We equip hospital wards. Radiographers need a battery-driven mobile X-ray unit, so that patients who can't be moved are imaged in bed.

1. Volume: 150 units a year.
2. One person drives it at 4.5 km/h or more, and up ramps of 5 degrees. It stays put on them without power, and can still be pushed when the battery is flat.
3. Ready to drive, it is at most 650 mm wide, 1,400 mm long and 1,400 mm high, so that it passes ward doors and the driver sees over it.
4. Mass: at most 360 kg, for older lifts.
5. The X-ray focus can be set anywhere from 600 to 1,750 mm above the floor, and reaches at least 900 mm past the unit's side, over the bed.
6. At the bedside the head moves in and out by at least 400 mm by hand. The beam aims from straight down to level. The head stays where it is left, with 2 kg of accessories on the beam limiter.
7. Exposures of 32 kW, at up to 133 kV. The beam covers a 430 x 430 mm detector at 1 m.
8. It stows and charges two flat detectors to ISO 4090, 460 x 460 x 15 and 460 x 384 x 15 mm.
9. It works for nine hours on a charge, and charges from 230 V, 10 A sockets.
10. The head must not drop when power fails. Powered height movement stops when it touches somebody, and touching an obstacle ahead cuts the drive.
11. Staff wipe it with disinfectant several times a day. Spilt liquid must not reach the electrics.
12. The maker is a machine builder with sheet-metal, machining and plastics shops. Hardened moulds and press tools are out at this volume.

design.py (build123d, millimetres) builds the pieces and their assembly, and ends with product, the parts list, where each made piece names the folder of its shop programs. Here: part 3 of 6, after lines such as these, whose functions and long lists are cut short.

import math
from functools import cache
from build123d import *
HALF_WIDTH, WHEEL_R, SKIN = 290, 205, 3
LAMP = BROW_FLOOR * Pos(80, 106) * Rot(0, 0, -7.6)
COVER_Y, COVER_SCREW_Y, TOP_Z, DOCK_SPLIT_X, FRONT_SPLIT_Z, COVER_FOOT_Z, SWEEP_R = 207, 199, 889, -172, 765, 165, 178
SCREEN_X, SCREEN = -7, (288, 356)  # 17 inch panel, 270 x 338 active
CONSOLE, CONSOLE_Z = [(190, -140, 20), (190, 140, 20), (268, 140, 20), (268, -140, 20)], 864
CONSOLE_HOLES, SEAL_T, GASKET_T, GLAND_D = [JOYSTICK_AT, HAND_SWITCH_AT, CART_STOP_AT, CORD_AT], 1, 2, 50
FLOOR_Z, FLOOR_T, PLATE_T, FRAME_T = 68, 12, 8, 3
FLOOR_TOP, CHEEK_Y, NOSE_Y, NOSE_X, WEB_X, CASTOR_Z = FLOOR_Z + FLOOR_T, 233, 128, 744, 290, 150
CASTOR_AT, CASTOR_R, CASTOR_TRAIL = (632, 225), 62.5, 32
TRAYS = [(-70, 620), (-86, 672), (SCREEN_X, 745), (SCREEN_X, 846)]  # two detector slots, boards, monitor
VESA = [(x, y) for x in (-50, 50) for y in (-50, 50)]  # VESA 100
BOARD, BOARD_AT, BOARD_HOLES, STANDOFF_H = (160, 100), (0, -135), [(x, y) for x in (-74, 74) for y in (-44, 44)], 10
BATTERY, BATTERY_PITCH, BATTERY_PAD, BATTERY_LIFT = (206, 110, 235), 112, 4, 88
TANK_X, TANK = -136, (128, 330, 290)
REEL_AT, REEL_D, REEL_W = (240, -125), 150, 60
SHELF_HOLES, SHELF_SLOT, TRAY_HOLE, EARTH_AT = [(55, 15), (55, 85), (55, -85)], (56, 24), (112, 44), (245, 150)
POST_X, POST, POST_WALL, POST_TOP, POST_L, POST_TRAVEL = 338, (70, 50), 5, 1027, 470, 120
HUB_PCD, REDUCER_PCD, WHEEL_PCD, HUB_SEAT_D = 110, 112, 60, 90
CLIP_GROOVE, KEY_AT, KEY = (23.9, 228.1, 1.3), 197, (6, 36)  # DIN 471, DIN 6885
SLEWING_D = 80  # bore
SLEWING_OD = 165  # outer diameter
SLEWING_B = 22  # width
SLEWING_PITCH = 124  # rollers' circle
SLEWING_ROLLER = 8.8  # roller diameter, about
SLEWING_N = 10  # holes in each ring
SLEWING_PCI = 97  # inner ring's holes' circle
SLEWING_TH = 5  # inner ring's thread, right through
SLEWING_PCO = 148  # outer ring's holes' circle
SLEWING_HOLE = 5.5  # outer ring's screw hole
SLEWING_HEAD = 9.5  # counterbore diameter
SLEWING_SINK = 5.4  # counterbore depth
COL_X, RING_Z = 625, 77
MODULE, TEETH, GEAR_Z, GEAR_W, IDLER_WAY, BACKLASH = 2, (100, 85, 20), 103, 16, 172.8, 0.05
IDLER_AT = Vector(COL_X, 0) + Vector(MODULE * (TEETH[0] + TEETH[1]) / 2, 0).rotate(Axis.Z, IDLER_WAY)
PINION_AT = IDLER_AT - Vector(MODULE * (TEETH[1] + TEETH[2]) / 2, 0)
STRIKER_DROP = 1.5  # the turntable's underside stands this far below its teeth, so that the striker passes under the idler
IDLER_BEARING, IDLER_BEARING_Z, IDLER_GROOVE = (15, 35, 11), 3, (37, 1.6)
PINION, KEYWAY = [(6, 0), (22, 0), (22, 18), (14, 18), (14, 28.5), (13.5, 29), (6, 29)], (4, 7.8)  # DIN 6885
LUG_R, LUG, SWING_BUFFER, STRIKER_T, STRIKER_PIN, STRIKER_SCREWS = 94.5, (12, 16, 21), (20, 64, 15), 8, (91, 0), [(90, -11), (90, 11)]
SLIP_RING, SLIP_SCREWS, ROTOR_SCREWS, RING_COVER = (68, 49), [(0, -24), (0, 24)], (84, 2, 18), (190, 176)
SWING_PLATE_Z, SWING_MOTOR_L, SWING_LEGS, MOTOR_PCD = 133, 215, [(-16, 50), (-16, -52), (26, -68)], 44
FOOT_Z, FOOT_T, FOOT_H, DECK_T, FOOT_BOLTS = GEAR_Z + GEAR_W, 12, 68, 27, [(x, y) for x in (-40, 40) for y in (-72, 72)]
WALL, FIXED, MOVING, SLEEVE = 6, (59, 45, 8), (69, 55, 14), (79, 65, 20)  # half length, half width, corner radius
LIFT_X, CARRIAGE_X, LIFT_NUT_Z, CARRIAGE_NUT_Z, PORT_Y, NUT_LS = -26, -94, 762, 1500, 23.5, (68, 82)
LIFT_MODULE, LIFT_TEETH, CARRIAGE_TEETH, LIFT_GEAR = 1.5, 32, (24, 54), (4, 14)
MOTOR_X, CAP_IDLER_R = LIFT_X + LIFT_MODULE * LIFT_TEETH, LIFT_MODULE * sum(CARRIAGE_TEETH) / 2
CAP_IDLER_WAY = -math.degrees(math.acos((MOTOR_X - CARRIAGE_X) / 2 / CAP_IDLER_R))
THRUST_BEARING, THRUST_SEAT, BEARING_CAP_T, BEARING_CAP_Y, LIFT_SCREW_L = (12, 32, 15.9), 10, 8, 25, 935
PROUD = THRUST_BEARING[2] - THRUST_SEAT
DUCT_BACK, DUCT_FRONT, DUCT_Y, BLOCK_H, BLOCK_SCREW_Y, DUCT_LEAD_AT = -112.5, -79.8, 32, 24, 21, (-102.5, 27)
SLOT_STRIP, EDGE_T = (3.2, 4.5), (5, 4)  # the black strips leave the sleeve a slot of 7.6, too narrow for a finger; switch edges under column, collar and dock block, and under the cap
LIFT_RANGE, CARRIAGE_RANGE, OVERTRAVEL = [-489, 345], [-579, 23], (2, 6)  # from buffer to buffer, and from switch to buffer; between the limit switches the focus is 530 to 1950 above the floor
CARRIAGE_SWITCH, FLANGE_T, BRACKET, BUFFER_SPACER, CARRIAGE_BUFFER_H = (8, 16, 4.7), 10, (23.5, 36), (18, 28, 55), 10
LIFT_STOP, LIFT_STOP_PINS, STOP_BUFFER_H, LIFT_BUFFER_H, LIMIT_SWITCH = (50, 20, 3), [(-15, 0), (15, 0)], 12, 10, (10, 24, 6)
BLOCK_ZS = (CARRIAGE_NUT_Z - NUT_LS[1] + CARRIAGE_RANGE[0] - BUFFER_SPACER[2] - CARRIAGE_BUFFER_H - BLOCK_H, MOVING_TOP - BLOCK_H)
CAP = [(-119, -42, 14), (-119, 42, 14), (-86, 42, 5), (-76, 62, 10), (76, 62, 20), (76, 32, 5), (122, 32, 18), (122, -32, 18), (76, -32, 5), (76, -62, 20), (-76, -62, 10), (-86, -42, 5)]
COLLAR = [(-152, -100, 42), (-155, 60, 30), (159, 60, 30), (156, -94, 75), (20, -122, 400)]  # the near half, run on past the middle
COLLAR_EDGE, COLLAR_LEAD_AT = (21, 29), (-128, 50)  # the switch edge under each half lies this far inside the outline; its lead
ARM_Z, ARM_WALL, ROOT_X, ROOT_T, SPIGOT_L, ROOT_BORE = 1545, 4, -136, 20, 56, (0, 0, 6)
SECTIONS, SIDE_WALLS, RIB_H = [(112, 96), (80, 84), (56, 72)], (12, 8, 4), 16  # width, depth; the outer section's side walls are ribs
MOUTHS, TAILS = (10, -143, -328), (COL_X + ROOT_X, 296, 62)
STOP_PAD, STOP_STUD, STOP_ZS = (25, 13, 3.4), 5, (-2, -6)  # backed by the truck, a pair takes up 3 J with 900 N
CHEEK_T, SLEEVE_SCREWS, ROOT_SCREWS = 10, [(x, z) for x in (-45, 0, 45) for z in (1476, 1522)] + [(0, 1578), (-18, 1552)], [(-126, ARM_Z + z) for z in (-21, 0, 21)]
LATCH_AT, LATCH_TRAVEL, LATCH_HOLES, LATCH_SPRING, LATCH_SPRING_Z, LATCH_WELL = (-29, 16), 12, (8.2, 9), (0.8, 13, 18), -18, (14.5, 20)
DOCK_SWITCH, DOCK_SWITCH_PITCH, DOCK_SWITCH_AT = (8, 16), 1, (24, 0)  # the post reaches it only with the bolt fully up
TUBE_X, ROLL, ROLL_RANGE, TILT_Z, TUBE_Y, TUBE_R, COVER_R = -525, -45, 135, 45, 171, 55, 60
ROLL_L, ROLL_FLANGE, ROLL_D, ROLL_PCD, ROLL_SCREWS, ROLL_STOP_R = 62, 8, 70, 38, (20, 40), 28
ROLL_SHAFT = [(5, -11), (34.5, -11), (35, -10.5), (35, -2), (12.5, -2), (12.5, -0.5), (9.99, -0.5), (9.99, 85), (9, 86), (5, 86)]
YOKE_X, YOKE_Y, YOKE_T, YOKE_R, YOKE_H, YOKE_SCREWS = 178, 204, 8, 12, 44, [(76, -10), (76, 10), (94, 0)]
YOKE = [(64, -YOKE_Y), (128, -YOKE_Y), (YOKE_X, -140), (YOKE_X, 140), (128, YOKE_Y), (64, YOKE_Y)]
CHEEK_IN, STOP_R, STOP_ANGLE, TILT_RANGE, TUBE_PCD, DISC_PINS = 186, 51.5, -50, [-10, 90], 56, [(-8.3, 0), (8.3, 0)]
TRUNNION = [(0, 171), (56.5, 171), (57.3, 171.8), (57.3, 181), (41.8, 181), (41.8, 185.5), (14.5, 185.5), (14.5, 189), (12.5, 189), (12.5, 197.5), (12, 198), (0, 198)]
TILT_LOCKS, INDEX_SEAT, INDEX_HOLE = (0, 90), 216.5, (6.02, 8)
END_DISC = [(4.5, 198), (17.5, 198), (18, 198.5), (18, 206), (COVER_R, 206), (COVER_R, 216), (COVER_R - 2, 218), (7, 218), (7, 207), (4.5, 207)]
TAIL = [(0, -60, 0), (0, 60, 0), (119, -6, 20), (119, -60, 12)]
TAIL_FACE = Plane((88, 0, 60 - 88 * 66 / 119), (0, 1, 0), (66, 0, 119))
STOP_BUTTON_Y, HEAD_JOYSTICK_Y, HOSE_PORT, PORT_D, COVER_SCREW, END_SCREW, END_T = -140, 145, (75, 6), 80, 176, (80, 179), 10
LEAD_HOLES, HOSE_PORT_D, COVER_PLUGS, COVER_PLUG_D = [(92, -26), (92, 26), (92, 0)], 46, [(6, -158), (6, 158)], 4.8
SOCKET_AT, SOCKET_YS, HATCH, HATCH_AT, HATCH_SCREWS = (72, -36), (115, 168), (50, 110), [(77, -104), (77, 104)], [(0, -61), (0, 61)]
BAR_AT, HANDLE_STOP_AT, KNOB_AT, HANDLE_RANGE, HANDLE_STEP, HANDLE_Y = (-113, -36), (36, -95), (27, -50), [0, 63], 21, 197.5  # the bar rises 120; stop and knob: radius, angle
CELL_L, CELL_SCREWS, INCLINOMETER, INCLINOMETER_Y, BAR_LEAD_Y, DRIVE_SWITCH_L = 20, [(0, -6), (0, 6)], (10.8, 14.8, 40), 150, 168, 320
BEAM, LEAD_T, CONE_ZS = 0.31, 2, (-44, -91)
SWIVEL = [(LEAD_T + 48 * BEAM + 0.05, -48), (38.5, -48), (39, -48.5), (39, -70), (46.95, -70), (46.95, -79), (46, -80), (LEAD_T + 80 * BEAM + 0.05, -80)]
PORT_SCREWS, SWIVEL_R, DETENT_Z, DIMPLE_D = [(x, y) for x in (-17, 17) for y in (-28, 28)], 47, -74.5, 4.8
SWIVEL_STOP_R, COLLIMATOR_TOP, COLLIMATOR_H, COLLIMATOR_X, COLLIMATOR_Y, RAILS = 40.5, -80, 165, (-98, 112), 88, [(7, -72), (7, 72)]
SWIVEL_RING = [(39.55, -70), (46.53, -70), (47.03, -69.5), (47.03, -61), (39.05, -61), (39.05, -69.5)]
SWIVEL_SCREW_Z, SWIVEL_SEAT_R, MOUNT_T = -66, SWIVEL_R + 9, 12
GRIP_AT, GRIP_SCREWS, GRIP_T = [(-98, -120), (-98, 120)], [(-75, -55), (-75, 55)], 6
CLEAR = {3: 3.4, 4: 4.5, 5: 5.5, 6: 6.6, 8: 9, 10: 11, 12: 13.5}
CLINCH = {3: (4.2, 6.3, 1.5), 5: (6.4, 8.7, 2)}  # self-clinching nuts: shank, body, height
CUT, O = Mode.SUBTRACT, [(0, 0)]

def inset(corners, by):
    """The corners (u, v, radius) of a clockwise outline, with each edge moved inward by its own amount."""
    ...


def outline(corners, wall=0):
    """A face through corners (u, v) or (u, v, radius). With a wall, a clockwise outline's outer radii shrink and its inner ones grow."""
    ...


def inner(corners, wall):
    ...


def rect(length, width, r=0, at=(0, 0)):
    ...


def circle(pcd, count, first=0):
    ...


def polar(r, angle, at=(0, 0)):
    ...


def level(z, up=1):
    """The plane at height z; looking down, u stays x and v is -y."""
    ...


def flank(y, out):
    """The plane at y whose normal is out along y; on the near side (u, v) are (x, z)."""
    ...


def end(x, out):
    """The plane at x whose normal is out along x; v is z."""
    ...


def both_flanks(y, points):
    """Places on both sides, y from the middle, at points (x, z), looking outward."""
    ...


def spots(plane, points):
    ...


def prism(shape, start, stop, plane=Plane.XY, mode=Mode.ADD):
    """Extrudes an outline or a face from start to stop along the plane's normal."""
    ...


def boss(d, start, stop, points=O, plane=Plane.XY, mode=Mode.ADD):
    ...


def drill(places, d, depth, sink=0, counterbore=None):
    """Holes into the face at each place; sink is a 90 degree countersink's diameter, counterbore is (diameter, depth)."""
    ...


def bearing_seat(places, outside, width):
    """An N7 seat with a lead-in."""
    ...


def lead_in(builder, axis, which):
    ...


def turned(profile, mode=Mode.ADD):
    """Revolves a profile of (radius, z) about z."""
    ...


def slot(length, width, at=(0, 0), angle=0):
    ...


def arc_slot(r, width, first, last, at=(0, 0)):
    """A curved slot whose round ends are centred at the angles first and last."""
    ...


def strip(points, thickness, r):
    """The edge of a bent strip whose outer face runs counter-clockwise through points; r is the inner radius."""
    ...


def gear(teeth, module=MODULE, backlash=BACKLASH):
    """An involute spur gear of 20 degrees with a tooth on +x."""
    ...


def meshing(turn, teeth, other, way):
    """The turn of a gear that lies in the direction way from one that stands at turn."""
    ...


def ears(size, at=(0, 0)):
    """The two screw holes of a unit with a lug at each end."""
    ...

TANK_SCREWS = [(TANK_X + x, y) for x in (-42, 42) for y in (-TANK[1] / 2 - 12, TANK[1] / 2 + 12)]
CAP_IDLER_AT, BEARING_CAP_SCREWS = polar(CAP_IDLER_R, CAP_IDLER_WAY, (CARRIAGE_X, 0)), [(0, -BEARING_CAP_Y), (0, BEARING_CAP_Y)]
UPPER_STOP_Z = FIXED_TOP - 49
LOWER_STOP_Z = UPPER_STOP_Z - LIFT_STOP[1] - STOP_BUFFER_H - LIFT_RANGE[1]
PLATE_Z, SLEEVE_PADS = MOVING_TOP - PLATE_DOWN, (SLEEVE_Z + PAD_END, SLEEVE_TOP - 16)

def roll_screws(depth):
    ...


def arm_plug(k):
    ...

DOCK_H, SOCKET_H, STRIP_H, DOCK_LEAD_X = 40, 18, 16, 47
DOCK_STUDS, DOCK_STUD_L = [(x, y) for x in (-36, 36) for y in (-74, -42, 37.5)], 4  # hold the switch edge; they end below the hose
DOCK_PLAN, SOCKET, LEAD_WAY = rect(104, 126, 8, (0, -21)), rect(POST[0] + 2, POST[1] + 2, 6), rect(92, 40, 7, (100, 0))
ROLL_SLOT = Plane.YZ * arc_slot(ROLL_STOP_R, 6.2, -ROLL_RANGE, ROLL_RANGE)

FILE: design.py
TILT_SLOT = arc_slot(STOP_R, 6.4, STOP_ANGLE - TILT_RANGE[1], STOP_ANGLE - TILT_RANGE[0])
HANDLE_SLOT = arc_slot(HANDLE_STOP_AT[0], 6.4, *(HANDLE_STOP_AT[1] + a for a in HANDLE_RANGE))
SWIVEL_SLOT = arc_slot(SWIVEL_STOP_R, 4.2, -90, 90)
DIMPLES = [Rot(0, 0, a) * Pos(SWIVEL[4][0], 0, DETENT_Z) * Rot(0, 90, 0) for a in range(0, 360, 90)]
INDEX_RECESS = slot(30, 18, polar(STOP_R + 6, STOP_ANGLE), STOP_ANGLE)
SWIVEL_SCREWS = [Rot(0, 0, a) * Pos(SWIVEL_SEAT_R, 0, SWIVEL_SCREW_Z) * Rot(0, 90, 0) for a in range(45, 360, 90)]
BAR_PORTS = (-12, 12)


@cache
def make_roll_block():
    with BuildPart() as block:
        prism(rect(ROLL_D, SECTIONS[2][1], 6), -ROLL_FLANGE, 0, Plane.YZ)
        prism(arm_plug(2), 0, ROLL_L, Plane.YZ)
        lead_in(block, Axis.X, -1)
        drill(spots(end(-ROLL_FLANGE, -1), O), 36, ROLL_L + ROLL_FLANGE)
        bearing_seat(spots(end(-ROLL_FLANGE, -1), O), 42, 12.5)
        bearing_seat(spots(end(ROLL_L, 1), O), 42, 12)
        extrude(Pos(-ROLL_FLANGE, 0, 0) * ROLL_SLOT, 4, dir=(1, 0, 0), mode=CUT)
        drill(roll_screws(arm_plug(2)[1][1]), 4, 12)
    return block.part


@cache
def make_roll_shaft():
    with BuildPart() as shaft:
        turned(ROLL_SHAFT)
        drill(spots(level(-11, -1), circle(ROLL_PCD, 4, 45)), 6, 9)
        drill(spots(level(-11, -1), [(ROLL_STOP_R, 0)]), 5.98, 9)
    return shaft.part


@cache
def make_yoke():
    with BuildPart() as yoke:
        prism(strip(YOKE, YOKE_T, YOKE_R), -YOKE_H / 2, YOKE_H / 2)
        drill(spots(end(YOKE_X, 1), circle(ROLL_PCD, 4, 45)), CLEAR[6], YOKE_T)
        drill(both_flanks(YOKE_Y, YOKE_SCREWS), CLEAR[6], YOKE_T)
    return yoke.part


def yoke_cheek(side):
    """A cheek of the yoke, drawn with z from the middle of the head. The near one has the stop's slot, the far one the index plunger's holes."""
    with BuildPart() as cheek:
        boss(2 * COVER_R, CHEEK_IN, CHEEK_IN + CHEEK_T)
        prism([(0, -60), (0, 58), (112, -8, 25), (112, -67, 6), (50, -67, 30)], CHEEK_IN, CHEEK_IN + CHEEK_T)
        top = level(CHEEK_IN + CHEEK_T)
        drill(spots(top, O), 33, CHEEK_T)
        bearing_seat(spots(top, O), 37, 7)
        drill(spots(top, [(x, z - TILT_Z) for x, z in YOKE_SCREWS]), 6, CHEEK_T)
        if side > 0:
            prism(TILT_SLOT, CHEEK_IN, CHEEK_IN + CHEEK_T, mode=CUT)
        else:
            drill(spots(top, [polar(STOP_R, STOP_ANGLE - tilt) for tilt in TILT_LOCKS]), *INDEX_HOLE, sink=7)
            mirror(about=Plane.XZ, mode=Mode.REPLACE)
    return cheek.part


@cache
def make_right_cheek():
    return yoke_cheek(1)


@cache
def make_left_cheek():
    return yoke_cheek(-1)


@cache
def make_trunnion():
    with BuildPart() as trunnion:
        turned(TRUNNION)
        drill(spots(level(185.5), circle(TUBE_PCD, 4, 45)), CLEAR[6], 14.5, counterbore=(11, 6.5))
        drill(spots(level(198), O), 8, 27)
        drill(spots(level(198), DISC_PINS), 3.98, 9.6)
        drill(spots(level(181), [polar(STOP_R, s * STOP_ANGLE) for s in (-1, 1)]), 5.98, 10)  # for the pin that keys the friction washer, on either side
        drill([Plane((0, s * 57.3, COVER_SCREW), z_dir=(0, s, 0)).location for s in (-1, 1)], 4, 12)
    return trunnion.part


def end_disc(side):
    """The near disc carries the handle's lock knob, the far one the tilt's index plunger."""
    with BuildPart() as disc:
        turned(END_DISC)
        top = level(218)
        drill(spots(top, [polar(*HANDLE_STOP_AT)]), 8, 12)
        if side > 0:
            drill(spots(top, [polar(*KNOB_AT)]), 8, 12)
        else:
            prism(INDEX_RECESS, INDEX_SEAT, 218, mode=CUT)
            drill(spots(top, [polar(STOP_R, STOP_ANGLE)]), INDEX_D, 12)
        drill(spots(level(198, -1), DISC_PINS), 4.02, 7.6)
        drill(spots(top, [polar(48, a) for a in range(15, 166, 30)]), 2.5, 0.5)  # angle marks
        if side < 0:
            mirror(about=Plane.XZ, mode=Mode.REPLACE)
    return disc.part


@cache
def make_right_disc():
    return end_disc(1)


@cache
def make_left_disc():
    return end_disc(-1)


def tube_cover_face(wall):
    with BuildSketch() as section:
        Circle(COVER_R - wall)
        add(outline(inset(TAIL, [0, wall, wall, wall]), wall))
    return section.sketch.face()


@cache
def make_tube_cover():
    with BuildPart() as cover:
        prism(tube_cover_face(0) - tube_cover_face(2.5), -CHEEK_IN + 1, CHEEK_IN - 1, Plane.XZ)
        drill(spots(level(-COVER_R - 1, -1), O), PORT_D, 21)
        drill(spots(level(-COVER_R - 1, -1), [(0, -COVER_SCREW), (0, COVER_SCREW)]), CLEAR[4], 5)
        drill(spots(level(-COVER_R, -1), [(END_SCREW[0], s * END_SCREW[1]) for s in (-1, 1)]), CLEAR[4], 2.5)
        drill(spots(level(2.5 - COVER_R), LEAD_HOLES), 11, 2.5)
        drill(spots(level(-COVER_R, -1), COVER_PLUGS), COVER_PLUG_D, 3)
        for at in HATCH_AT:
            prism(rect(*HATCH, 7, at), -COVER_R, 2.5 - COVER_R, mode=CUT)
            drill(spots(Pos(*at, -COVER_R) * Rot(180, 0, 0), HATCH_SCREWS), 3, 2.5)
        drill(spots(TAIL_FACE, [(STOP_BUTTON_Y, 0), (HEAD_JOYSTICK_Y, 0)]), 16.5, 3)
        drill(spots(TAIL_FACE, [HOSE_PORT]), HOSE_PORT_D, 3)
    return cover.part


@cache
def make_plug_hatch():  # comes off to reach a high-voltage plug, which draws out along the tube
    with BuildPart() as hatch:
        prism(rect(HATCH[0] + 8, HATCH[1] + 22, 8), 0, 2)
        drill(spots(level(2), HATCH_SCREWS), CLEAR[3], 2)
    return hatch.part


@cache
def make_cover_end():
    with BuildPart() as plate:
        prism(outline(inset(TAIL, [0, 2.8, 2.8, 2.5]), 2.8), 0, END_T)
        prism(rect(70, 140), 0, END_T, mode=CUT)
        drill(spots(level(END_T), O), 116, END_T)
        drill(spots(flank(2.5 - COVER_R, -1), [(END_SCREW[0], END_T / 2)]), 4, 11)
    return plate.part


@cache
def make_handle_arm():
    """Turns on the end disc's hub; the lock knob's point enters one of four holes, and its shoulder takes up the play."""
    x, z = BAR_AT
    with BuildPart() as arm:
        boss(88, 0, 8)
        prism([(x - 22, z - 12, 11), (x - 22, z + 12, 11), (x + 30, z + 10, 20), (0, z + 10), (0, -44), (x + 30, z - 12, 20)], 0, 8)
        prism(HANDLE_SLOT, 0, 8, mode=CUT)
        top = level(8)
        drill(spots(top, O), 36.5, 8)
        drill(spots(top, [polar(KNOB_AT[0], KNOB_AT[1] + a) for a in range(0, HANDLE_RANGE[1] + 1, HANDLE_STEP)]), 6.2, 8)
        drill(spots(top, [(x + u, z + v) for u, v in CELL_SCREWS]), CLEAR[5], 8)
    return arm.part


def handle_section():
    return slot(42, 22) - outline(rect(11, 15, 3)) - [Pos(u, 0) * Face(Wire.make_circle(2.1)) for u in BAR_PORTS]


@cache
def make_handle_bar():
    with BuildPart() as bar:
        prism(handle_section(), CELL_L - HANDLE_Y, HANDLE_Y - CELL_L, Plane.XZ)
        drill(both_flanks(HANDLE_Y - CELL_L, [(u, 0) for u in BAR_PORTS]), 5, 18)
        drill(spots(level(-11, -1), [(0, -BAR_LEAD_Y)]), 4.5, 5)  # for the inclination sensor's lead
    return bar.part


HANDLE_STOP = [(0, 199), (2.4, 199), (3, 199.6), (3, 206), (4, 207), (4, 216), (3.1, 216), (3.1, 218), (14, 218), (14, 222), (12.5, 223.5), (0, 223.5)]


@cache
def make_handle_stop():
    with BuildPart() as stop:
        turned(HANDLE_STOP)
        drill(spots(level(223.5), [(-8, 0), (8, 0)]), 3.2, 2.5)  # for a pin spanner
    return stop.part


@cache
def make_swivel_flange():
    with BuildPart() as flange:
        turned(SWIVEL)
        drill(spots(level(COLLIMATOR_TOP, -1), PORT_SCREWS), CLEAR[5], 32, counterbore=(9, 12))
        drill(DIMPLES, 2, 2.5, sink=DIMPLE_D)
        prism(SWIVEL_SLOT, COLLIMATOR_TOP, COLLIMATOR_TOP + 4, mode=CUT)
    return flange.part


@cache
def make_swivel_ring():
    with BuildPart() as ring:
        turned(SWIVEL_RING)
        drill(SWIVEL_SCREWS, 4, SWIVEL_SEAT_R - SWIVEL[2][0] + 1)
    return ring.part


@cache
def make_grip_bracket():
    with BuildPart() as bracket:
        half = [(-100, 70, 30), (-116, 104, 15), (-116, 138, 14), (-62, 138, 20), (-58, 60, 30)]
        prism(half + [(x, -y, r) for x, y, r in half[::-1]], 0, GRIP_T)
        drill(spots(level(GRIP_T), GRIP_SCREWS + [(x + u, y) for x, y in GRIP_AT for u in (0, 22)]), CLEAR[5], GRIP_T)
    return bracket.part


@cache
def make_grip():
    with BuildPart() as grip:
        loft([level(z) * outline(rect(length, width, width / 2 - 1, (x, 0))) for z, length, width, x in ((0, 34, 30, 0), (-60, 32, 28, 0), (-155, 22, 20, 2))])
        fillet(grip.edges().group_by(Axis.Z)[0], 7)
        prism([(0, 0), (36, 0), (34, -36, 12), (14, -40, 8), (6, -62)], -11, 11, Plane.XZ)
        drill(spots(Plane.XY, [(0, 0), (22, 0)]), 3.9, 20)
    return grip.part


@cache
def make_control_board():
    with BuildPart() as board:
        prism(rect(*BOARD, 2), 0, 1.6)
        drill(spots(level(1.6), BOARD_HOLES), 3.2, 1.6)
    return board.part


# ---- Bought parts, drawn to their catalogue sizes

@cache
def make_screw(standard, d, length):
    """Cap, button, countersunk, set and tapping screws; the bearing face is at z = 0."""
    r, tip = d / 2, [(0, -length), (d / 2 - 0.12 * d, -length), (d / 2, 0.12 * d - length)]
    cap = {3: 2.75, 4: 3.5, 5: 4.25, 6: 5, 8: 6.5, 10: 8}.get(d)
    head = {"ISO4762": lambda: [(r, 0), (cap, 0), (cap, 0.9 * d), (cap - 0.08 * d, d), (0, d)],
            "ISO7380": lambda: [(r, 0), (0.88 * d, 0), (0.88 * d, 0.1 * d), (0.68 * d, 0.38 * d), (0.38 * d, 0.55 * d), (0, 0.55 * d)],
            "ISO10642": lambda: [(r, -0.62 * d), (1.12 * d, 0), (0, 0)],
            "ISO4026": lambda: [(r, 0), (0, 0)],
            "TAPPING": lambda: [(r, 0), (0.95 * d, 0), (0.95 * d, 0.45 * d), (0.65 * d, 0.75 * d), (0, 0.75 * d)]}[standard]()
    with BuildPart() as screw:
        turned(tip + head)
        prism(circle(d * (0.9 if standard == "ISO4762" else 0.6), 6), head[-1][1] - 0.38 * d, head[-1][1], mode=CUT)
    return screw.part


@cache
def make_ring(bore, outside, width):
    """Washers, spacers, discs and, without a bore, pins; they stand on z = 0."""
    with BuildPart() as ring:
        boss(outside, 0, width)
        if bore:
            boss(bore, 0, width, mode=CUT)
    return ring.part


@cache
def make_pin(d, length):
    with BuildPart() as pin:
        turned([(0, 0), (d / 2 - 0.4, 0), (d / 2, 0.7), (d / 2, length - 0.7), (d / 2 - 0.4, length), (0, length)])
    return pin.part


@cache
def make_lining(bore, outside, r):
    """A friction washer, keyed by a pin at radius r."""
    with BuildPart() as lining:
        add(make_ring(bore, outside, 2))
        drill(spots(level(2), [(r, 0)]), 6.2, 2)
    return lining.part


@cache
def make_roll_spring():
    with BuildPart() as spring:
        turned([(10.2, 0), (20, 0.3), (20, 1.3), (10.2, 1)])  # as pressed; 2.3 high when free
    return spring.part


@cache
def make_load_cell():
    with BuildPart() as cell:
        prism(slot(42, 22), -CELL_L, 0)
        drill(spots(Plane.XY, [(u, 0) for u in BAR_PORTS]), CLEAR[5], CELL_L, counterbore=(9.5, 12))
        drill(spots(Plane.XY, CELL_SCREWS), 5, 15)
    return cell.part


@cache
def make_beam_cone():
    with BuildPart() as lining:
        turned([(wall - BEAM * z, z) for wall, zs in ((0, CONE_ZS), (LEAD_T, CONE_ZS[::-1])) for z in zs])
    return lining.part

@cache
def make_shoulder_screw(length):  # ISO 7379, 8 x M6
    with BuildPart() as screw:
        add(make_stack((13, 0, 5.5), (8, -length, 0), (6, -length - 11, -length)))
        prism(circle(4.6, 6), 2.2, 5.5, mode=CUT)
    return screw.part


@cache
def make_slip_ring():
    with BuildPart() as case:
        boss(SLIP_RING[0], 0, SLIP_RING[1])
        drill(spots(level(SLIP_RING[1]), O), 24.1, 20)
        drill(spots(level(0, -1), SLIP_SCREWS), 4, 10)
    return case.part


@cache
def make_slip_ring_rotor():
    with BuildPart() as rotor:
        boss(24, -21.5, 0)
        prism(slot(ROTOR_SCREWS[0] + 12, 24, angle=ROTOR_SCREWS[2]), 0, 4)
        drill(spots(level(4), circle(*ROTOR_SCREWS)), CLEAR[4], 4)
    return rotor.part


@cache
def make_toe_edge():
    with BuildPart() as edge:
        prism(rect(2 * MOVING[0], 2 * MOVING[1], MOVING[2]), -EDGE_T[0], 0)
        prism(rect(-DUCT_BACK, 2 * DUCT_Y, 7.5, (DUCT_BACK / 2, 0)), -EDGE_T[0], 0)
        prism(inner(rect(2 * MOVING[0], 2 * MOVING[1], MOVING[2]), WALL), -EDGE_T[0], 0, mode=CUT)
    return edge.part


@cache
def make_cap_edge():
    with BuildPart() as edge:
        prism(outline(CAP) - inner(CAP, EDGE_T[1]), -EDGE_T[1], 0)
    return edge.part


@cache
def make_collar_edge():
    with BuildPart() as edge:
        prism(inner(COLLAR, COLLAR_EDGE[0]) - inner(COLLAR, COLLAR_EDGE[1]), -EDGE_T[0] / 2, EDGE_T[0] / 2)
        split(bisect_by=Plane.XZ.offset(0.2))
    return edge.part


@cache
def make_dock_edge():  # its opening lets the post in from 9 aside
    with BuildPart() as edge:
        prism(inner(DOCK_PLAN, 1), -EDGE_T[0], 0)
        prism(rect(POST[0] + 19, POST[1] + 19, 5), -EDGE_T[0], 0, mode=CUT)
        boss(4.3, 0, DOCK_STUD_L, DOCK_STUDS)
    return edge.part


@cache
def make_monitor_gasket():
    with BuildPart() as gasket:
        prism(outline(rect(SCREEN[0] + 12, SCREEN[1] + 12, 6)) - outline(rect(*SCREEN, 6)), 0, GASKET_T)
    return gasket.part


@cache
def make_pack_isolator():
    with BuildPart() as isolator:
        prism(rect(40, BATTERY_PITCH + 24, 6), 0, 40)
        drill(spots(level(40), [(0, -BATTERY_PITCH / 2), (0, BATTERY_PITCH / 2)]), CLEAR[6], 40, counterbore=(13, 37))
        boss(30, 20, 24, [(-25, 20)], Plane.YZ)
        prism(rect(8, 30, 3, (-25, 20)), 24, 36, Plane.YZ)
    return isolator.part


@cache
def make_terminal_cover(length):
    """A soft cover that is pushed over a busbar, or without length over a lug, whose cable leaves by a notch."""
    with BuildPart() as cover:
        prism(slot(length + 24, 24), -5.5, 12)
        prism(slot(length + 20, 20), -5.5, 10, mode=CUT)
        if not length:
            prism(rect(12, 10, at=(-10, 0)), -5.5, 10, mode=CUT)
    return cover.part


INDEX_D = 12  # body's thread
INDEX_PITCH = 1.5  # thread pitch, fine
INDEX_PIN = 6  # pin diameter, hardened, -0.02 to -0.05
INDEX_TRAVEL = 6  # the pin stands out by, and draws back by
INDEX_THREAD = 20  # thread length under the hexagon
INDEX_AF = 14  # hexagon across flats
INDEX_HEX = 7  # hexagon height
INDEX_KNOB = 25  # knob diameter
INDEX_KNOBH = 24  # knob height


def make_index_body():
    with BuildPart() as body:
        Cylinder(INDEX_D / 2, INDEX_THREAD, align=(Align.CENTER, Align.CENTER, Align.MAX))
        chamfer(body.edges().group_by(Axis.Z)[0], 0.6 * INDEX_PITCH)
        with BuildSketch():
            RegularPolygon(INDEX_AF / 2, 6, major_radius=False)
        extrude(amount=INDEX_HEX)
        Cylinder(INDEX_PIN / 2 + 0.03, 4 * INDEX_THREAD, mode=Mode.SUBTRACT)
    return body.part


def make_index_plunger():
    low, r = INDEX_HEX + 0.3, INDEX_KNOB / 2  # the knob's underside
    with BuildPart() as plunger:
        with Locations((0, 0, -INDEX_THREAD - INDEX_TRAVEL)):
            Cylinder(INDEX_PIN / 2 - 0.015, INDEX_THREAD + INDEX_TRAVEL + low + 1, align=(Align.CENTER, Align.CENTER, Align.MIN))
        chamfer(plunger.edges().group_by(Axis.Z)[0], 0.08 * INDEX_PIN)
        with BuildSketch(Plane.XZ):
            with BuildLine():
                neck = Spline((0.62 * r, low), (0.94 * r, low + 0.55 * INDEX_KNOBH), tangents=((-0.1, 1), (1, 0.9)))
                rim = ThreePointArc(neck @ 1, (r, low + 0.65 * INDEX_KNOBH), (0.93 * r, low + 0.76 * INDEX_KNOBH))
                crown = Spline(rim @ 1, (0, low + INDEX_KNOBH), tangents=((-0.6, 0.5), (-1, 0)))
                Polyline(crown @ 1, (0, low), neck @ 0)
            make_face()
        revolve(axis=Axis.Z)
    return plunger.part


@cache
def make_slot_grommet():
    length, width = SHELF_SLOT
    with BuildPart() as grommet:
        for grow, start, stop, mode in ((3, -FRAME_T - 1.5, -FRAME_T, Mode.ADD), (0, -FRAME_T, 0, Mode.ADD), (3, 0, 1.5, Mode.ADD), (-2, -FRAME_T - 1.5, 1.5, CUT)):
            prism(slot(length + grow, width + grow, angle=90), start, stop, mode=mode)
    return grommet.part


def bearing_rings(bore, outside, width):
    """The inner and the outer ring of a sealed bearing."""
    between = bore + 0.32 * (outside - bore)
    return make_ring(bore, between, width), make_ring(between + 0.1, outside, width)


@cache
def make_angular_ring(inner):
    """A ring of the 7004 bearing; the row of balls, which carries the disc spring's load, is drawn as a step."""
    with BuildPart() as ring:
        turned([(10, 0), (13.5, 0), (13.5, 6), (16, 6), (16, 12), (10, 12)] if inner else [(13.55, 0), (21, 0), (21, 12), (16.05, 12), (16.05, 6), (13.55, 6)])
    return ring.part


@cache
def make_nut(d, flats, height):
    with BuildPart() as nut:
        prism(circle(flats / math.cos(math.radians(30)), 6), 0, height)
        boss(d, 0, height, mode=CUT)
    return nut.part


@cache
def make_stack(*steps):
    """A round part from steps of (diameter, from, to); a negative diameter is a bore."""
    with BuildPart() as part:
        for d, start, stop in steps:
            boss(abs(d), start, stop, mode=Mode.ADD if d > 0 else CUT)
    return part.part


def make_clinch_nut(d):
    shank, body, height = CLINCH[d]
    return make_stack((shank, -0.9, 0), (body, 0, height), (-d, -0.9, height))


PILLAR_M = 6  # both threads, major diameter
PILLAR_PITCH = 1  # thread pitch
PILLAR_L = 60  # length of the hexagon, the height that it gives
PILLAR_STUD = 10  # stud length
PILLAR_AF = 10  # width across flats
PILLAR_DEPTH = 12  # female thread depth


def make_pillar_standoff():
    up, down = (Align.CENTER, Align.CENTER, Align.MIN), (Align.CENTER, Align.CENTER, Align.MAX)
    with BuildPart() as standoff:
        Cylinder(0.59 * PILLAR_AF, PILLAR_L, align=up)
        chamfer(standoff.edges().filter_by(GeomType.CIRCLE), 0.08 * PILLAR_AF)  # turned ends, which cut the hexagon's corners
        with BuildSketch():
            RegularPolygon(PILLAR_AF / 2, 6, major_radius=False, rotation=30)
        extrude(amount=PILLAR_L, mode=Mode.INTERSECT)
        with Locations((0, 0, PILLAR_L)):
            Cylinder(PILLAR_M / 2, PILLAR_DEPTH, align=down, mode=Mode.SUBTRACT)  # female thread, at its major diameter
        Cylinder(PILLAR_M / 2 - 0.65 * PILLAR_PITCH, 1.5 * PILLAR_PITCH, align=down)  # undercut
        with Locations((0, 0, -1.5 * PILLAR_PITCH)):
            Cylinder(PILLAR_M / 2, PILLAR_STUD - 1.5 * PILLAR_PITCH, align=down)  # stud
        chamfer(standoff.edges().group_by(Axis.Z)[0], 0.6 * PILLAR_PITCH)
    return standoff.part


@cache
def make_circlip(groove, outside, thickness):
    with BuildPart() as clip:
        add(make_ring(groove, outside, thickness))
        prism(rect(outside / 2, outside / 10, at=(outside / 2, 0)), 0, thickness, mode=CUT)
    return clip.part


BORE_CLIP_T = 1.5  # ring thickness
BORE_CLIP_LUG = 5.4  # height of the lugs, across the ring
BORE_CLIP_B = 3.4  # ring's width opposite the gap
BORE_CLIP_HOLE = 2.5  # plier holes
BORE_CLIP_GAP = 6.8  # gap between the lugs, fitted


def make_bore_clip():
    outer = IDLER_GROOVE[0] / 2  # it presses on the groove's floor
    reach, across = outer - BORE_CLIP_LUG + BORE_CLIP_HOLE, BORE_CLIP_GAP / 2 + BORE_CLIP_HOLE  # a plier hole from the middle of the ring, and of the gap
    turn = math.asin(across / reach)
    with BuildPart() as ring:
        with BuildSketch() as flat:
            Circle(outer + BORE_CLIP_B)
            with Locations((0, -0.2 * BORE_CLIP_B)):
                Circle(outer - 0.8 * BORE_CLIP_B, mode=Mode.SUBTRACT)  # off centre: the ring thins towards its lugs
            with Locations(Location((0, 0, 0), (0, 0, math.degrees(turn)))):
                with Locations((-BORE_CLIP_GAP / 4, -outer)):
                    Rectangle(2 * BORE_CLIP_HOLE + BORE_CLIP_GAP / 2, 2 * BORE_CLIP_LUG)
            mirror(about=Plane.YZ)
            Circle(outer, mode=Mode.INTERSECT)
            Rectangle(BORE_CLIP_GAP, 2 * outer, align=(Align.CENTER, Align.MAX), mode=Mode.SUBTRACT)
            fillet(flat.vertices(), 0.2 * BORE_CLIP_B)
            with Locations(*[(side * across, -reach * math.cos(turn)) for side in (-1, 1)]):
                Circle(BORE_CLIP_HOLE / 2, mode=Mode.SUBTRACT)  # for the pliers
        extrude(amount=BORE_CLIP_T)
    return ring.part


@cache
def make_key():
    with BuildPart() as key:
        prism(slot(KEY[1], KEY[0], (0, KEY_AT), 90), 6.5, 12.5, Plane.YZ)
    return key.part


@cache
def make_reducer_case():
    with BuildPart() as case:
        turned([(8, 154), (47, 154), (47, 199), (64, 199), (64, 209), (25.96, 209), (25.96, 229.4), (22, 229.4), (22, 207), (20.05, 207), (20.05, 172), (38, 172), (38, 160), (8, 160)])
        drill(spots(level(209), circle(REDUCER_PCD, 4)), CLEAR[6], 10)
    return case.part


@cache
def make_reducer_output():
    with BuildPart() as output:
        turned([(0, 169), (37, 169), (37, 171.8), (20, 171.8), (20, 215), (10, 215), (10, 174), (0, 174)])
        prism(rect(12.8, KEY[0], at=(6.4, 0)), 178, 215, mode=CUT)
    return output.part


@cache
def make_wheel_motor():
    with BuildPart() as motor:
        turned([(5.05, 82), (42, 82), (45, 85), (45, 154), (5.05, 154), (5.05, 146), (24, 146), (24, 90), (5.05, 90)])
        prism(rect(24, 12, 3, (0, 44.5)), 95, 125)  # plug
    return motor.part


@cache
def make_gear_motor(length):
    """Planetary gearbox, motor, brake and encoder in line; the face is at z = 0."""
    with BuildPart() as motor:
        turned([(0, -length), (20, -length), (20, 18 - length), (27, 18 - length), (27, 50 - length), (28.5, 50 - length), (28.5, -50), (28, -50), (28, 0), (13, 0), (13, 3), (6.05, 3), (6.05, -20), (0, -20)])
        drill(spots(Plane.XY, circle(MOTOR_PCD, 4, 45)), 5, 12)
    return motor.part


def gear_end():
    """A 10 mm end with a flat and a tapped centre, from its shoulder at z = 0."""
    boss(10, 0, LIFT_GEAR[1] - 0.5)
    prism(rect(2, 10, at=(5, 0)), 0, LIFT_GEAR[1], mode=CUT)
    drill(spots(level(LIFT_GEAR[1] - 0.5), O), 5, 13)


@cache
def make_motor_shaft():
    with BuildPart() as shaft:
        boss(12, -DECK_T - PROUD - 20, 0)
        gear_end()
    return shaft.part


@cache
def make_swing_shaft():
    with BuildPart() as shaft:
        boss(12, -20, 35)
        prism(slot(22, KEYWAY[0], (0, 21), 90), 3.5, 7.5, Plane.YZ)  # key
    return shaft.part


@cache
def make_ball_screw(d, journal, length, tail, clip=0):
    with BuildPart() as screw:
        boss(12, -journal, 0)
        boss(16, -journal - 4, -journal)
        boss(d, -journal - length, -journal - 4)
        boss(10, -journal - length - tail, -journal - length)
        if clip:  # DIN 471
            add(Pos(0, 0, -journal - length - clip - 1.1) * make_ring(9.6, 12, 1.1), mode=CUT)
        gear_end()
    return screw.part


@cache
def make_ball_nut(d, body, port, flats, screw, length):
    with BuildPart() as nut:
        boss(2 * port + 2 * screw, -FLANGE_T, 0)
        prism(rect(flats, 80), -FLANGE_T, 0, mode=Mode.INTERSECT)
        boss(body, -length, -FLANGE_T)
        drill(spots(Plane.XY, O), d, length)
        drill(spots(Plane.XY, [(0, -port), (0, port)]), CLEAR[screw], FLANGE_T)
    return nut.part


@cache
def make_spur_gear(teeth, bearing=0):
    """A stock gear with a hub and a flat in its bore, or bored for a bearing."""
    with BuildPart() as wheel:
        prism(gear(teeth, LIFT_MODULE, 2 * BACKLASH), *LIFT_GEAR)
        if bearing:
            boss(bearing, *LIFT_GEAR, mode=CUT)
        else:
            boss(16, 0, LIFT_GEAR[0])
            prism(Face(Wire.make_circle(5)) - outline(rect(2, 10, at=(5, 0))), 0, LIFT_GEAR[1], mode=CUT)
    return wheel.part


def make_slewing_outer_ring():
    p, h, c = SLEWING_PITCH / 2, SLEWING_ROLLER * 0.707, SLEWING_B / 2
    with BuildPart() as ring:
        with BuildSketch(Plane.XZ):
            with BuildLine():  # the V is the rollers' track
                Polyline((p + 0.25, 0), (SLEWING_OD / 2, 0), (SLEWING_OD / 2, SLEWING_B), (p + 0.25, SLEWING_B), (p + 0.25, c + h), (p + 0.25 + h, c), (p + 0.25, c - h), close=True)
            make_face()
        revolve(axis=Axis.Z)
        chamfer(ring.edges().filter_by(GeomType.CIRCLE).group_by(SortBy.RADIUS)[-1], SLEWING_B * 0.05)
        with Locations((0, 0, SLEWING_B)):
            with PolarLocations(SLEWING_PCO / 2, SLEWING_N):
                CounterBoreHole(SLEWING_HOLE / 2, SLEWING_HEAD / 2, SLEWING_SINK)
    return ring.part


def make_slewing_inner_ring():
    p, h, c = SLEWING_PITCH / 2, SLEWING_ROLLER * 0.707, SLEWING_B / 2
    with BuildPart() as ring:
        with BuildSketch(Plane.XZ):
            with BuildLine():  # the row of crossed rollers is drawn as one ridge on this ring
                Polyline((SLEWING_D / 2, 0), (p - 0.25, 0), (p - 0.25, c - h), (p, c - h), (p + h, c), (p, c + h), (p - 0.25, c + h), (p - 0.25, SLEWING_B), (SLEWING_D / 2, SLEWING_B), close=True)
            make_face()
        revolve(axis=Axis.Z)
        chamfer(ring.edges().filter_by(GeomType.CIRCLE).group_by(SortBy.RADIUS)[0], SLEWING_B * 0.05)
        with PolarLocations(SLEWING_PCI / 2, SLEWING_N):
            Cylinder(SLEWING_TH / 2, 2 * SLEWING_B, mode=Mode.SUBTRACT)  # tapped through
    return ring.part


@cache
def make_castor_fork():
    with BuildPart() as fork:
        boss(48, 100, CASTOR_Z - 6)
        prism([(-22, 100, 4), (-22, 128, 4), (CASTOR_TRAIL + 30, 128, 30), (CASTOR_TRAIL + 48, 60, 20), (CASTOR_TRAIL, 36, 25), (0, 60, 20)], -13, 13, Plane.XZ)
        boss(2 * CASTOR_R + 3, 13, 40, [(CASTOR_TRAIL, CASTOR_R)], Plane.XZ, CUT)
        boss(2 * CASTOR_R + 3, -40, -13, [(CASTOR_TRAIL, CASTOR_R)], Plane.XZ, CUT)
        drill(spots(flank(-13, -1), [(CASTOR_TRAIL, CASTOR_R)]), 12.1, 26)
        drill(spots(level(CASTOR_Z - 6), O), 20.1, 16)
    return fork.part


@cache
def make_castor_wheels():
    with BuildPart() as wheels:
        half = [(0, 37), (18, 37, 3), (22, 33), (52, 33), (54, 35), (CASTOR_R, 35, 6), (CASTOR_R, 13.3, 6), (6, 13.3)]
        turned(half + [(p[0], -p[1], *p[2:]) for p in half[::-1]])
    return wheels.part


@cache
def make_unit(size, fins=False):
    """A cased unit with a lug at each end and a row of terminals on top."""
    length, width, height = size
    with BuildPart() as unit:
        prism(rect(length, width, 3), 0, height)
        prism(rect(length + 32, min(width - 8, 40), 3), 0, 3)
        drill(spots(level(3), ears(size)), CLEAR[5], 3)
        prism(rect(12, width - 10, at=(length / 2 - 12, 0)), height, height + 10)
        for y in range(10 - int(width) // 2, int(width) // 2 - 8, 12) if fins else ():
            prism(rect(length - 40, 6, at=(-20, y)), height - 14, height, mode=CUT)
    return unit.part


TERMINALS = [(-65, 0), (65, 0)]  # plus, minus


@cache
def make_battery_module():
    with BuildPart() as module:
        prism(rect(*BATTERY[:2], 3), 0, BATTERY[2])
        for s in (-1, 1):  # grips
            prism(slot(80, 24, (0, BATTERY[2] - 35)), *sorted((s * (BATTERY[0] / 2 - 18), s * BATTERY[0] / 2)), Plane.YZ, CUT)
        for mark in ((16, 4), (4, 16)):  # plus
            prism(rect(*mark, at=(TERMINALS[0][0], 30)), BATTERY[2] - 1, BATTERY[2], mode=CUT)
        boss(20, BATTERY[2], BATTERY[2] + 6, TERMINALS)
        drill(spots(level(BATTERY[2] + 6), TERMINALS), 6, 14)
    return module.part


@cache
def make_tank():
    with BuildPart() as tank:
        prism(rect(TANK[0], TANK[1], 10), 0, TANK[2])
        prism(rect(TANK[0], TANK[1] + 48, 10), 0, 5)
        drill(spots(Pos(-TANK_X, 0, 5), TANK_SCREWS), CLEAR[8], 5)
        boss(34, -10, 45, [(y, TANK[2] + 15) for y in (95, 135)], Plane.YZ)  # angled high-voltage plugs
        drill(spots(end(45, 1), [(y, TANK[2] + 15) for y in (95, 135)]), 11, 3)
        boss(8, TANK[2], TANK[2] + 6, [(50, 55)])  # earth stud
        prism(rect(40, 60, 3, (0, -100)), TANK[2], TANK[2] + 14)
    return tank.part


@cache
def make_cable_reel():
    with BuildPart() as reel:
        boss(REEL_D, -REEL_W / 2, REEL_W / 2, [(0, REEL_D / 2 + 2)], Plane.YZ)
        prism(rect(REEL_W, 190, 5), 0, 3)
        prism(rect(REEL_W, 90), 3, 25)
        drill(spots(level(3), [(0, -85), (0, 85)]), CLEAR[5], 3)
    return reel.part


@cache
def make_monitor():
    height = TOP_Z - TRAYS[3][1]
    with BuildPart() as monitor:
        prism(rect(SCREEN[0] + 12, SCREEN[1] + 12, 6), 22, height - SKIN - GASKET_T)
        prism(rect(170, 260, 10), 0, 22)
        prism(rect(*SCREEN, 6), 30, height - 2)
        drill(spots(level(0, -1), VESA), 4, 10)
    return monitor.part


@cache
def make_slab(length, width, thickness, r):
    with BuildPart() as slab:
        prism(rect(length, width, r), 0, thickness)
    return slab.part


@cache
def make_stop_pad():
    with BuildPart() as pad:
        prism(rect(*STOP_PAD[:2]), 0, STOP_PAD[2])
        boss(4.3, -3.5, 0, [(STOP_PAD[0] / 2 - STOP_STUD, 0)])
    return pad.part


@cache
def make_detector_edge(length):
    with BuildPart() as edge:
        prism(outline(rect(length, 460, 8)) - outline(rect(length - 16, 444, 4)), 0, 15)  # ISO 4090 cassette size
    return edge.part


@cache
def make_detector_charger():
    with BuildPart() as charger:
        prism(rect(22, 120, 3), 0, 16)
        drill(spots(level(16), [(0, -50), (0, 50)]), CLEAR[5], 16, counterbore=(10, 7))
    return charger.part


@cache
def make_tube():
    with BuildPart() as tube:
        half = [(0, TUBE_Y), (50, TUBE_Y), (53, TUBE_Y - 3), (53, 135), (TUBE_R, 133), (TUBE_R, 66), (56, 66), (56, 52), (TUBE_R, 52)]
        revolve(outline(half + [(r, -y) for r, y in half[::-1]]), Axis.Y)
        prism(rect(84, 84), -60, SWIVEL[0][1], mode=CUT)
        drill(spots(level(SWIVEL[0][1], -1), O), 35, 6)
        drill(spots(level(SWIVEL[0][1], -1), PORT_SCREWS), 5, 13)
        drill(both_flanks(TUBE_Y, circle(TUBE_PCD, 4, 45)), 6, 14)
        for ys in (SOCKET_YS, [-y for y in SOCKET_YS[::-1]]):  # high-voltage sockets, which face the middle
            boss(32, *ys, [SOCKET_AT], Plane.XZ)
            prism(slot(60, 24, [0.75 * v for v in SOCKET_AT], math.degrees(math.atan2(*SOCKET_AT[::-1]))), *ys, Plane.XZ)
        boss(18, 50, 64, [(10, -8)], Plane.YZ)  # socket for the stator and the thermal switch
    return tube.part


PLUNGERS, PLUNGER_PRESSED = [p * Pos(0, 0, 0.35) * Rot(180, 0, 0) for p in DIMPLES[1::2]], 0.5
WINDOW, COLLIMATOR_FOOT = rect(116, 116, 3), COLLIMATOR_TOP - COLLIMATOR_H
COLLIMATOR_PLAN = rect(COLLIMATOR_X[1] - COLLIMATOR_X[0], 2 * COLLIMATOR_Y, 18, (sum(COLLIMATOR_X) / 2, 0))


@cache
def make_collimator_mount():
    """The collimator's top plate, which carries its frame and its case."""
    with BuildPart() as mount:
        prism(inner(COLLIMATOR_PLAN, -1), COLLIMATOR_TOP - MOUNT_T, COLLIMATOR_TOP)
        fillet(mount.edges().filter_by(Plane.XY), 1.5)
        boss(2 * SWIVEL_R + 20, COLLIMATOR_TOP, SWIVEL_RING[3][1])
        drill(spots(level(SWIVEL_RING[3][1]), O), 62, 40, counterbore=(2 * SWIVEL_R + 0.1, SWIVEL_RING[3][1] - COLLIMATOR_TOP + 0.1))
        boss(4, COLLIMATOR_TOP - 1, COLLIMATOR_TOP + 3.5, [(SWIVEL_STOP_R, 0)])
        drill([p * Pos(0, 0, 2) for p in SWIVEL_SCREWS], CLEAR[4], 14, counterbore=(8, 2))
        drill([p * Pos(0, 0, 11) for p in DIMPLES[1::2]], 10, 14)
        drill(spots(level(COLLIMATOR_TOP), GRIP_SCREWS), 5, MOUNT_T)
    return mount.part


@cache
def make_collimator():
    with BuildPart() as case:
        loft([level(z) * inner(COLLIMATOR_PLAN, tuck) for z, tuck in ((COLLIMATOR_TOP, 0), (COLLIMATOR_FOOT, 4))])
        fillet(case.edges().group_by(Axis.Z)[0], 5)
        split(bisect_by=level(COLLIMATOR_TOP - MOUNT_T, -1))
        prism(inner(COLLIMATOR_PLAN, 8), COLLIMATOR_FOOT + 4, COLLIMATOR_TOP, mode=CUT)
        prism(WINDOW, COLLIMATOR_FOOT, COLLIMATOR_FOOT + 4, mode=CUT)
        prism(outline(COLLIMATOR_PLAN) - inner(COLLIMATOR_PLAN, 5), COLLIMATOR_FOOT + 7, COLLIMATOR_FOOT + 8.5, mode=CUT)  # the foot plate's seam
        for at in RAILS:  # filter rails
            prism(rect(160, 9, 2, at), COLLIMATOR_FOOT - 4, COLLIMATOR_FOOT + 1)
        drill(spots(level(COLLIMATOR_FOOT, -1), [(-76, -40), (-76, 0), (-76, 40), (92, -50), (92, 50)]), 8, 2)
        drill(spots(level(COLLIMATOR_FOOT, -1), [(-85, -56), (-85, 56)]), 4.5, 1.5)
    return case.part


@cache
def make_shutters():
    """The collimator's frame with two pairs of lead blades, the mirror and the lamp."""
    top = COLLIMATOR_TOP - MOUNT_T
    with BuildPart() as frame:
        prism(outline(rect(130, 130)) - outline(rect(126, 126)), top - 120, top)
        for s in (-1, 1):
            prism(rect(21, 128, at=(s * 53.5, 0)), top - 98, top - 95)
            prism(rect(128, 19, at=(0, s * 54.5)), top - 112, top - 109)
        prism([(-30, top - 15), (-29, top - 14), (31, top - 74), (30, top - 75)], -64, 64, Plane.XZ)
        boss(40, 64, 98, [(0, top - 45)], Plane.YZ)
    return frame.part


@cache
def make_mushroom():
    with BuildPart() as head:
        turned([(0, 9), (6, 9), (6, 14), (14, 14), (14, 24, 4), (0, 26)])
    return head.part


PLUNGER_D = 10  # thread, M
PLUNGER_L = 19  # body length, without the nose
PLUNGER_NOSE = 6  # ball diameter
PLUNGER_S = 2  # stroke; the nose stands out as far
PLUNGER_SLOT = 1.6  # screwdriver slot's width; 0 with a hexagon socket
PLUNGER_HEX = 0  # hexagon socket across flats; 0 with a slot
PLUNGER_DEEP = 2  # depth of the slot or socket


def make_plunger_body():
    r = PLUNGER_NOSE / 2
    lip = 0.12 * r
    mouth = math.sqrt(r * r - max(0, r - PLUNGER_S - lip) ** 2) + 0.02
    with BuildPart() as body:
        with Locations((0, 0, -PLUNGER_L / 2)):
            Cylinder(PLUNGER_D / 2, PLUNGER_L)
        chamfer(body.edges().filter_by(GeomType.CIRCLE), 0.08 * PLUNGER_D)
        with Locations((0, 0, -lip / 2)):
            Cylinder(mouth, lip, mode=Mode.SUBTRACT)  # rolled in, keeps the ball
        with Locations((0, 0, -lip - 0.3 * PLUNGER_L)):
            Cylinder(r + 0.05, 0.6 * PLUNGER_L, mode=Mode.SUBTRACT)  # room for the spring
        if PLUNGER_SLOT:
            with Locations((0, 0, PLUNGER_DEEP / 2 - PLUNGER_L)):
                Box(2 * PLUNGER_D, PLUNGER_SLOT, PLUNGER_DEEP, mode=Mode.SUBTRACT)
        else:
            with BuildSketch(Plane.XY.offset(-PLUNGER_L)):
                RegularPolygon(PLUNGER_HEX / 2, 6, major_radius=False)
            extrude(amount=PLUNGER_DEEP, mode=Mode.SUBTRACT)
    return body.part


def make_plunger_ball():
    with BuildPart() as ball:
        with Locations((0, 0, PLUNGER_S - PLUNGER_NOSE / 2)):
            Sphere(PLUNGER_NOSE / 2)
    return ball.part


GROMMET_HOLE = 12  # hole in the panel
GROMMET_T = 3  # panel thickness
GROMMET_BORE = 8  # bore, for the cable
GROMMET_OD = 16  # flange diameter
GROMMET_F = 2  # flange thickness, each side
GROMMET_H = 7  # height over all
GROMMET_SKIN = 0  # skin that closes the bore at the outer face, 0 if open


def make_grommet_grommet():
    with BuildPart() as grommet:
        with Locations((0, 0, GROMMET_F / 2), (0, 0, -GROMMET_T - GROMMET_F / 2)):
            Cylinder(GROMMET_OD / 2, GROMMET_F)
        fillet(grommet.edges(), 0.4 * GROMMET_F)
        with Locations((0, 0, -GROMMET_T / 2)):
            Cylinder(GROMMET_HOLE / 2, GROMMET_T)  # the groove that the panel sits in
        with Locations((0, 0, GROMMET_F - GROMMET_SKIN)):
            Cylinder(GROMMET_BORE / 2, GROMMET_H - GROMMET_SKIN, align=(Align.CENTER, Align.CENTER, Align.MAX), mode=Mode.SUBTRACT)
        rims = grommet.edges().filter_by(GeomType.CIRCLE).filter_by(lambda e: abs(e.radius - GROMMET_BORE / 2) < 0.01).sort_by(Axis.Z)
        fillet(rims[:1] if GROMMET_SKIN else rims, 0.2 * GROMMET_F)
    return grommet.part


# ---- Places

COL, ARM = Pos(COL_X, 0, 0), [Pos(x, 0, ARM_Z) for x in MOUTHS]
AXLE = [Plane((0, 0, WHEEL_R), (1, 0, 0), (0, s, 0)).location for s in (-1, 1)]
CASTORS = [Pos(CASTOR_AT[0], s * CASTOR_AT[1]) * Rot(0, 0, 90) for s in (-1, 1)]
HEAD = Pos(TUBE_X, 0, ARM_Z) * Rot(ROLL, 0, 0)
TUBE = HEAD * Pos(0, 0, TILT_Z)
ENDS = [TUBE * flank(0, s).location for s in (-1, 1)]
ROLL_AXIS = HEAD * Plane((MOUTHS[2] - ROLL_FLANGE - TUBE_X, 0, 0), (0, 1, 0), (1, 0, 0)).location
LIFT_ENDS = [COL * Pos(x, 0, FOOT_Z + FOOT_H - DECK_T - PROUD) * Rot(180, 0, 0) for x in (LIFT_X, MOTOR_X)]
CARRIAGE_ENDS = [COL * Pos(x, 0, PLATE_Z + DECK_T + PROUD) for x in (CARRIAGE_X, MOTOR_X)]
CAP_IDLER, CAP_IDLER_TURN = COL * Pos(*CAP_IDLER_AT, PLATE_Z + DECK_T), meshing(0, *CARRIAGE_TEETH, CAP_IDLER_WAY)
GEAR_TURNS = (0, meshing(0, LIFT_TEETH, LIFT_TEETH, 0), 0, meshing(CAP_IDLER_TURN, *CARRIAGE_TEETH[::-1], -CAP_IDLER_WAY))
GEARS = [place * Rot(0, 0, turn) for place, turn in zip(LIFT_ENDS + CARRIAGE_ENDS, GEAR_TURNS)]
MOTOR_DECKS = [ends[1] * Pos(0, 0, -PROUD) for ends in (LIFT_ENDS, CARRIAGE_ENDS)]
THRUST_SEATS = [COL * Pos(LIFT_X, 0, FOOT_Z + FOOT_H), COL * Pos(CARRIAGE_X, 0, PLATE_Z + DECK_T)]
LIFT_JOURNAL, STEADY_Z = DECK_T + 2 * PROUD, DECK_T + 2 * PROUD + LIFT_SCREW_L + 6
CARRIAGE_SCREW_L = PLATE_Z + DECK_T - THRUST_SEAT - (BLOCK_ZS[0] + BLOCK_H + 2)
LIFT_STOPS = [COL * end(-x, -1).location * Pos(0, z) for x, z in ((FIXED[0], UPPER_STOP_Z), (MOVING[0] - WALL - LIFT_STOP[2], LOWER_STOP_Z))]
STOP_PIN_FEET = [COL * end(x, out).location * Pos(0, z) for x, out, z in ((-FIXED[0] - LIFT_STOP[2], 1, UPPER_STOP_Z), (WALL + LIFT_STOP[2] - MOVING[0], -1, LOWER_STOP_Z))]
LIFT_LIMIT_ZS = (LIFT_NUT_Z + LIFT_RANGE[0] - 20 + OVERTRAVEL[0], LIFT_NUT_Z + LIFT_RANGE[1] + 10 - OVERTRAVEL[0])
CARRIAGE_LIMIT_ZS = (CARRIAGE_NUT_Z + CARRIAGE_RANGE[0] - FLANGE_T + OVERTRAVEL[1], CARRIAGE_NUT_Z + CARRIAGE_RANGE[1] - OVERTRAVEL[1])
LIMITS = [COL * p for p in spots(end(WALL - FIXED[0], 1), [(0, z) for z in LIFT_LIMIT_ZS]) + spots(flank(DUCT_Y - 2.5, -1), [(CARRIAGE_X, z) for z in CARRIAGE_LIMIT_ZS])]
BUFFER_SPACERS = [COL * Pos(CARRIAGE_X, 0, CARRIAGE_NUT_Z + BRACKET[1]), COL * Pos(CARRIAGE_X, 0, CARRIAGE_NUT_Z - NUT_LS[1]) * Rot(180, 0, 0)]
CONSOLE_PLACES = spots(level(CONSOLE_Z + SEAL_T), CONSOLE_HOLES)
STOP_BUTTONS = [TUBE * TAIL_FACE.location * Pos(STOP_BUTTON_Y, 0), CONSOLE_PLACES[2]]
CELLS = [TUBE * p for p in both_flanks(HANDLE_Y, [BAR_AT])]
HATCHES = [TUBE * Pos(*at, -COVER_R) * Rot(180, 0, 0) for at in HATCH_AT]
IDLER_TURN = meshing(0, TEETH[0], TEETH[1], IDLER_WAY)
IDLER_RINGS = Pos(IDLER_AT) * Pos(0, 0, GEAR_Z + IDLER_BEARING_Z)
STRIKER = COL * Pos(0, 0, GEAR_Z - STRIKER_DROP - STRIKER_T)
PINION_PLACE = Pos(PINION_AT) * Pos(0, 0, GEAR_Z - 1) * Rot(0, 0, meshing(IDLER_TURN, TEETH[1], TEETH[2], 180) % (360 / TEETH[2]))
SWING_MOTOR = Pos(PINION_AT) * Pos(0, 0, SWING_PLATE_Z + 6) * Rot(180, 0, 0)
LAMPS = [LAMP, Plane((LAMP.position.X, -LAMP.position.Y, LAMP.position.Z), *((v.X, -v.Y, v.Z) for v in (Plane(LAMP).x_dir, Plane(LAMP).z_dir))).location]
BOARD_TRAY, MONITOR_TRAY = (Pos(x, 0, z) for x, z in TRAYS[2:])
BOARD_PLACE = BOARD_TRAY * Pos(*BOARD_AT)
DOCK = Pos(POST_X, 0, ARM_Z - SECTIONS[0][1] / 2)
LATCH, DOCK_SENSOR = DOCK * Pos(*LATCH_AT), DOCK * Pos(*DOCK_SWITCH_AT, SOCKET_H - DOCK_H + 0.3)
BATTERY_TOP = FLOOR_TOP + BATTERY[2] + 6
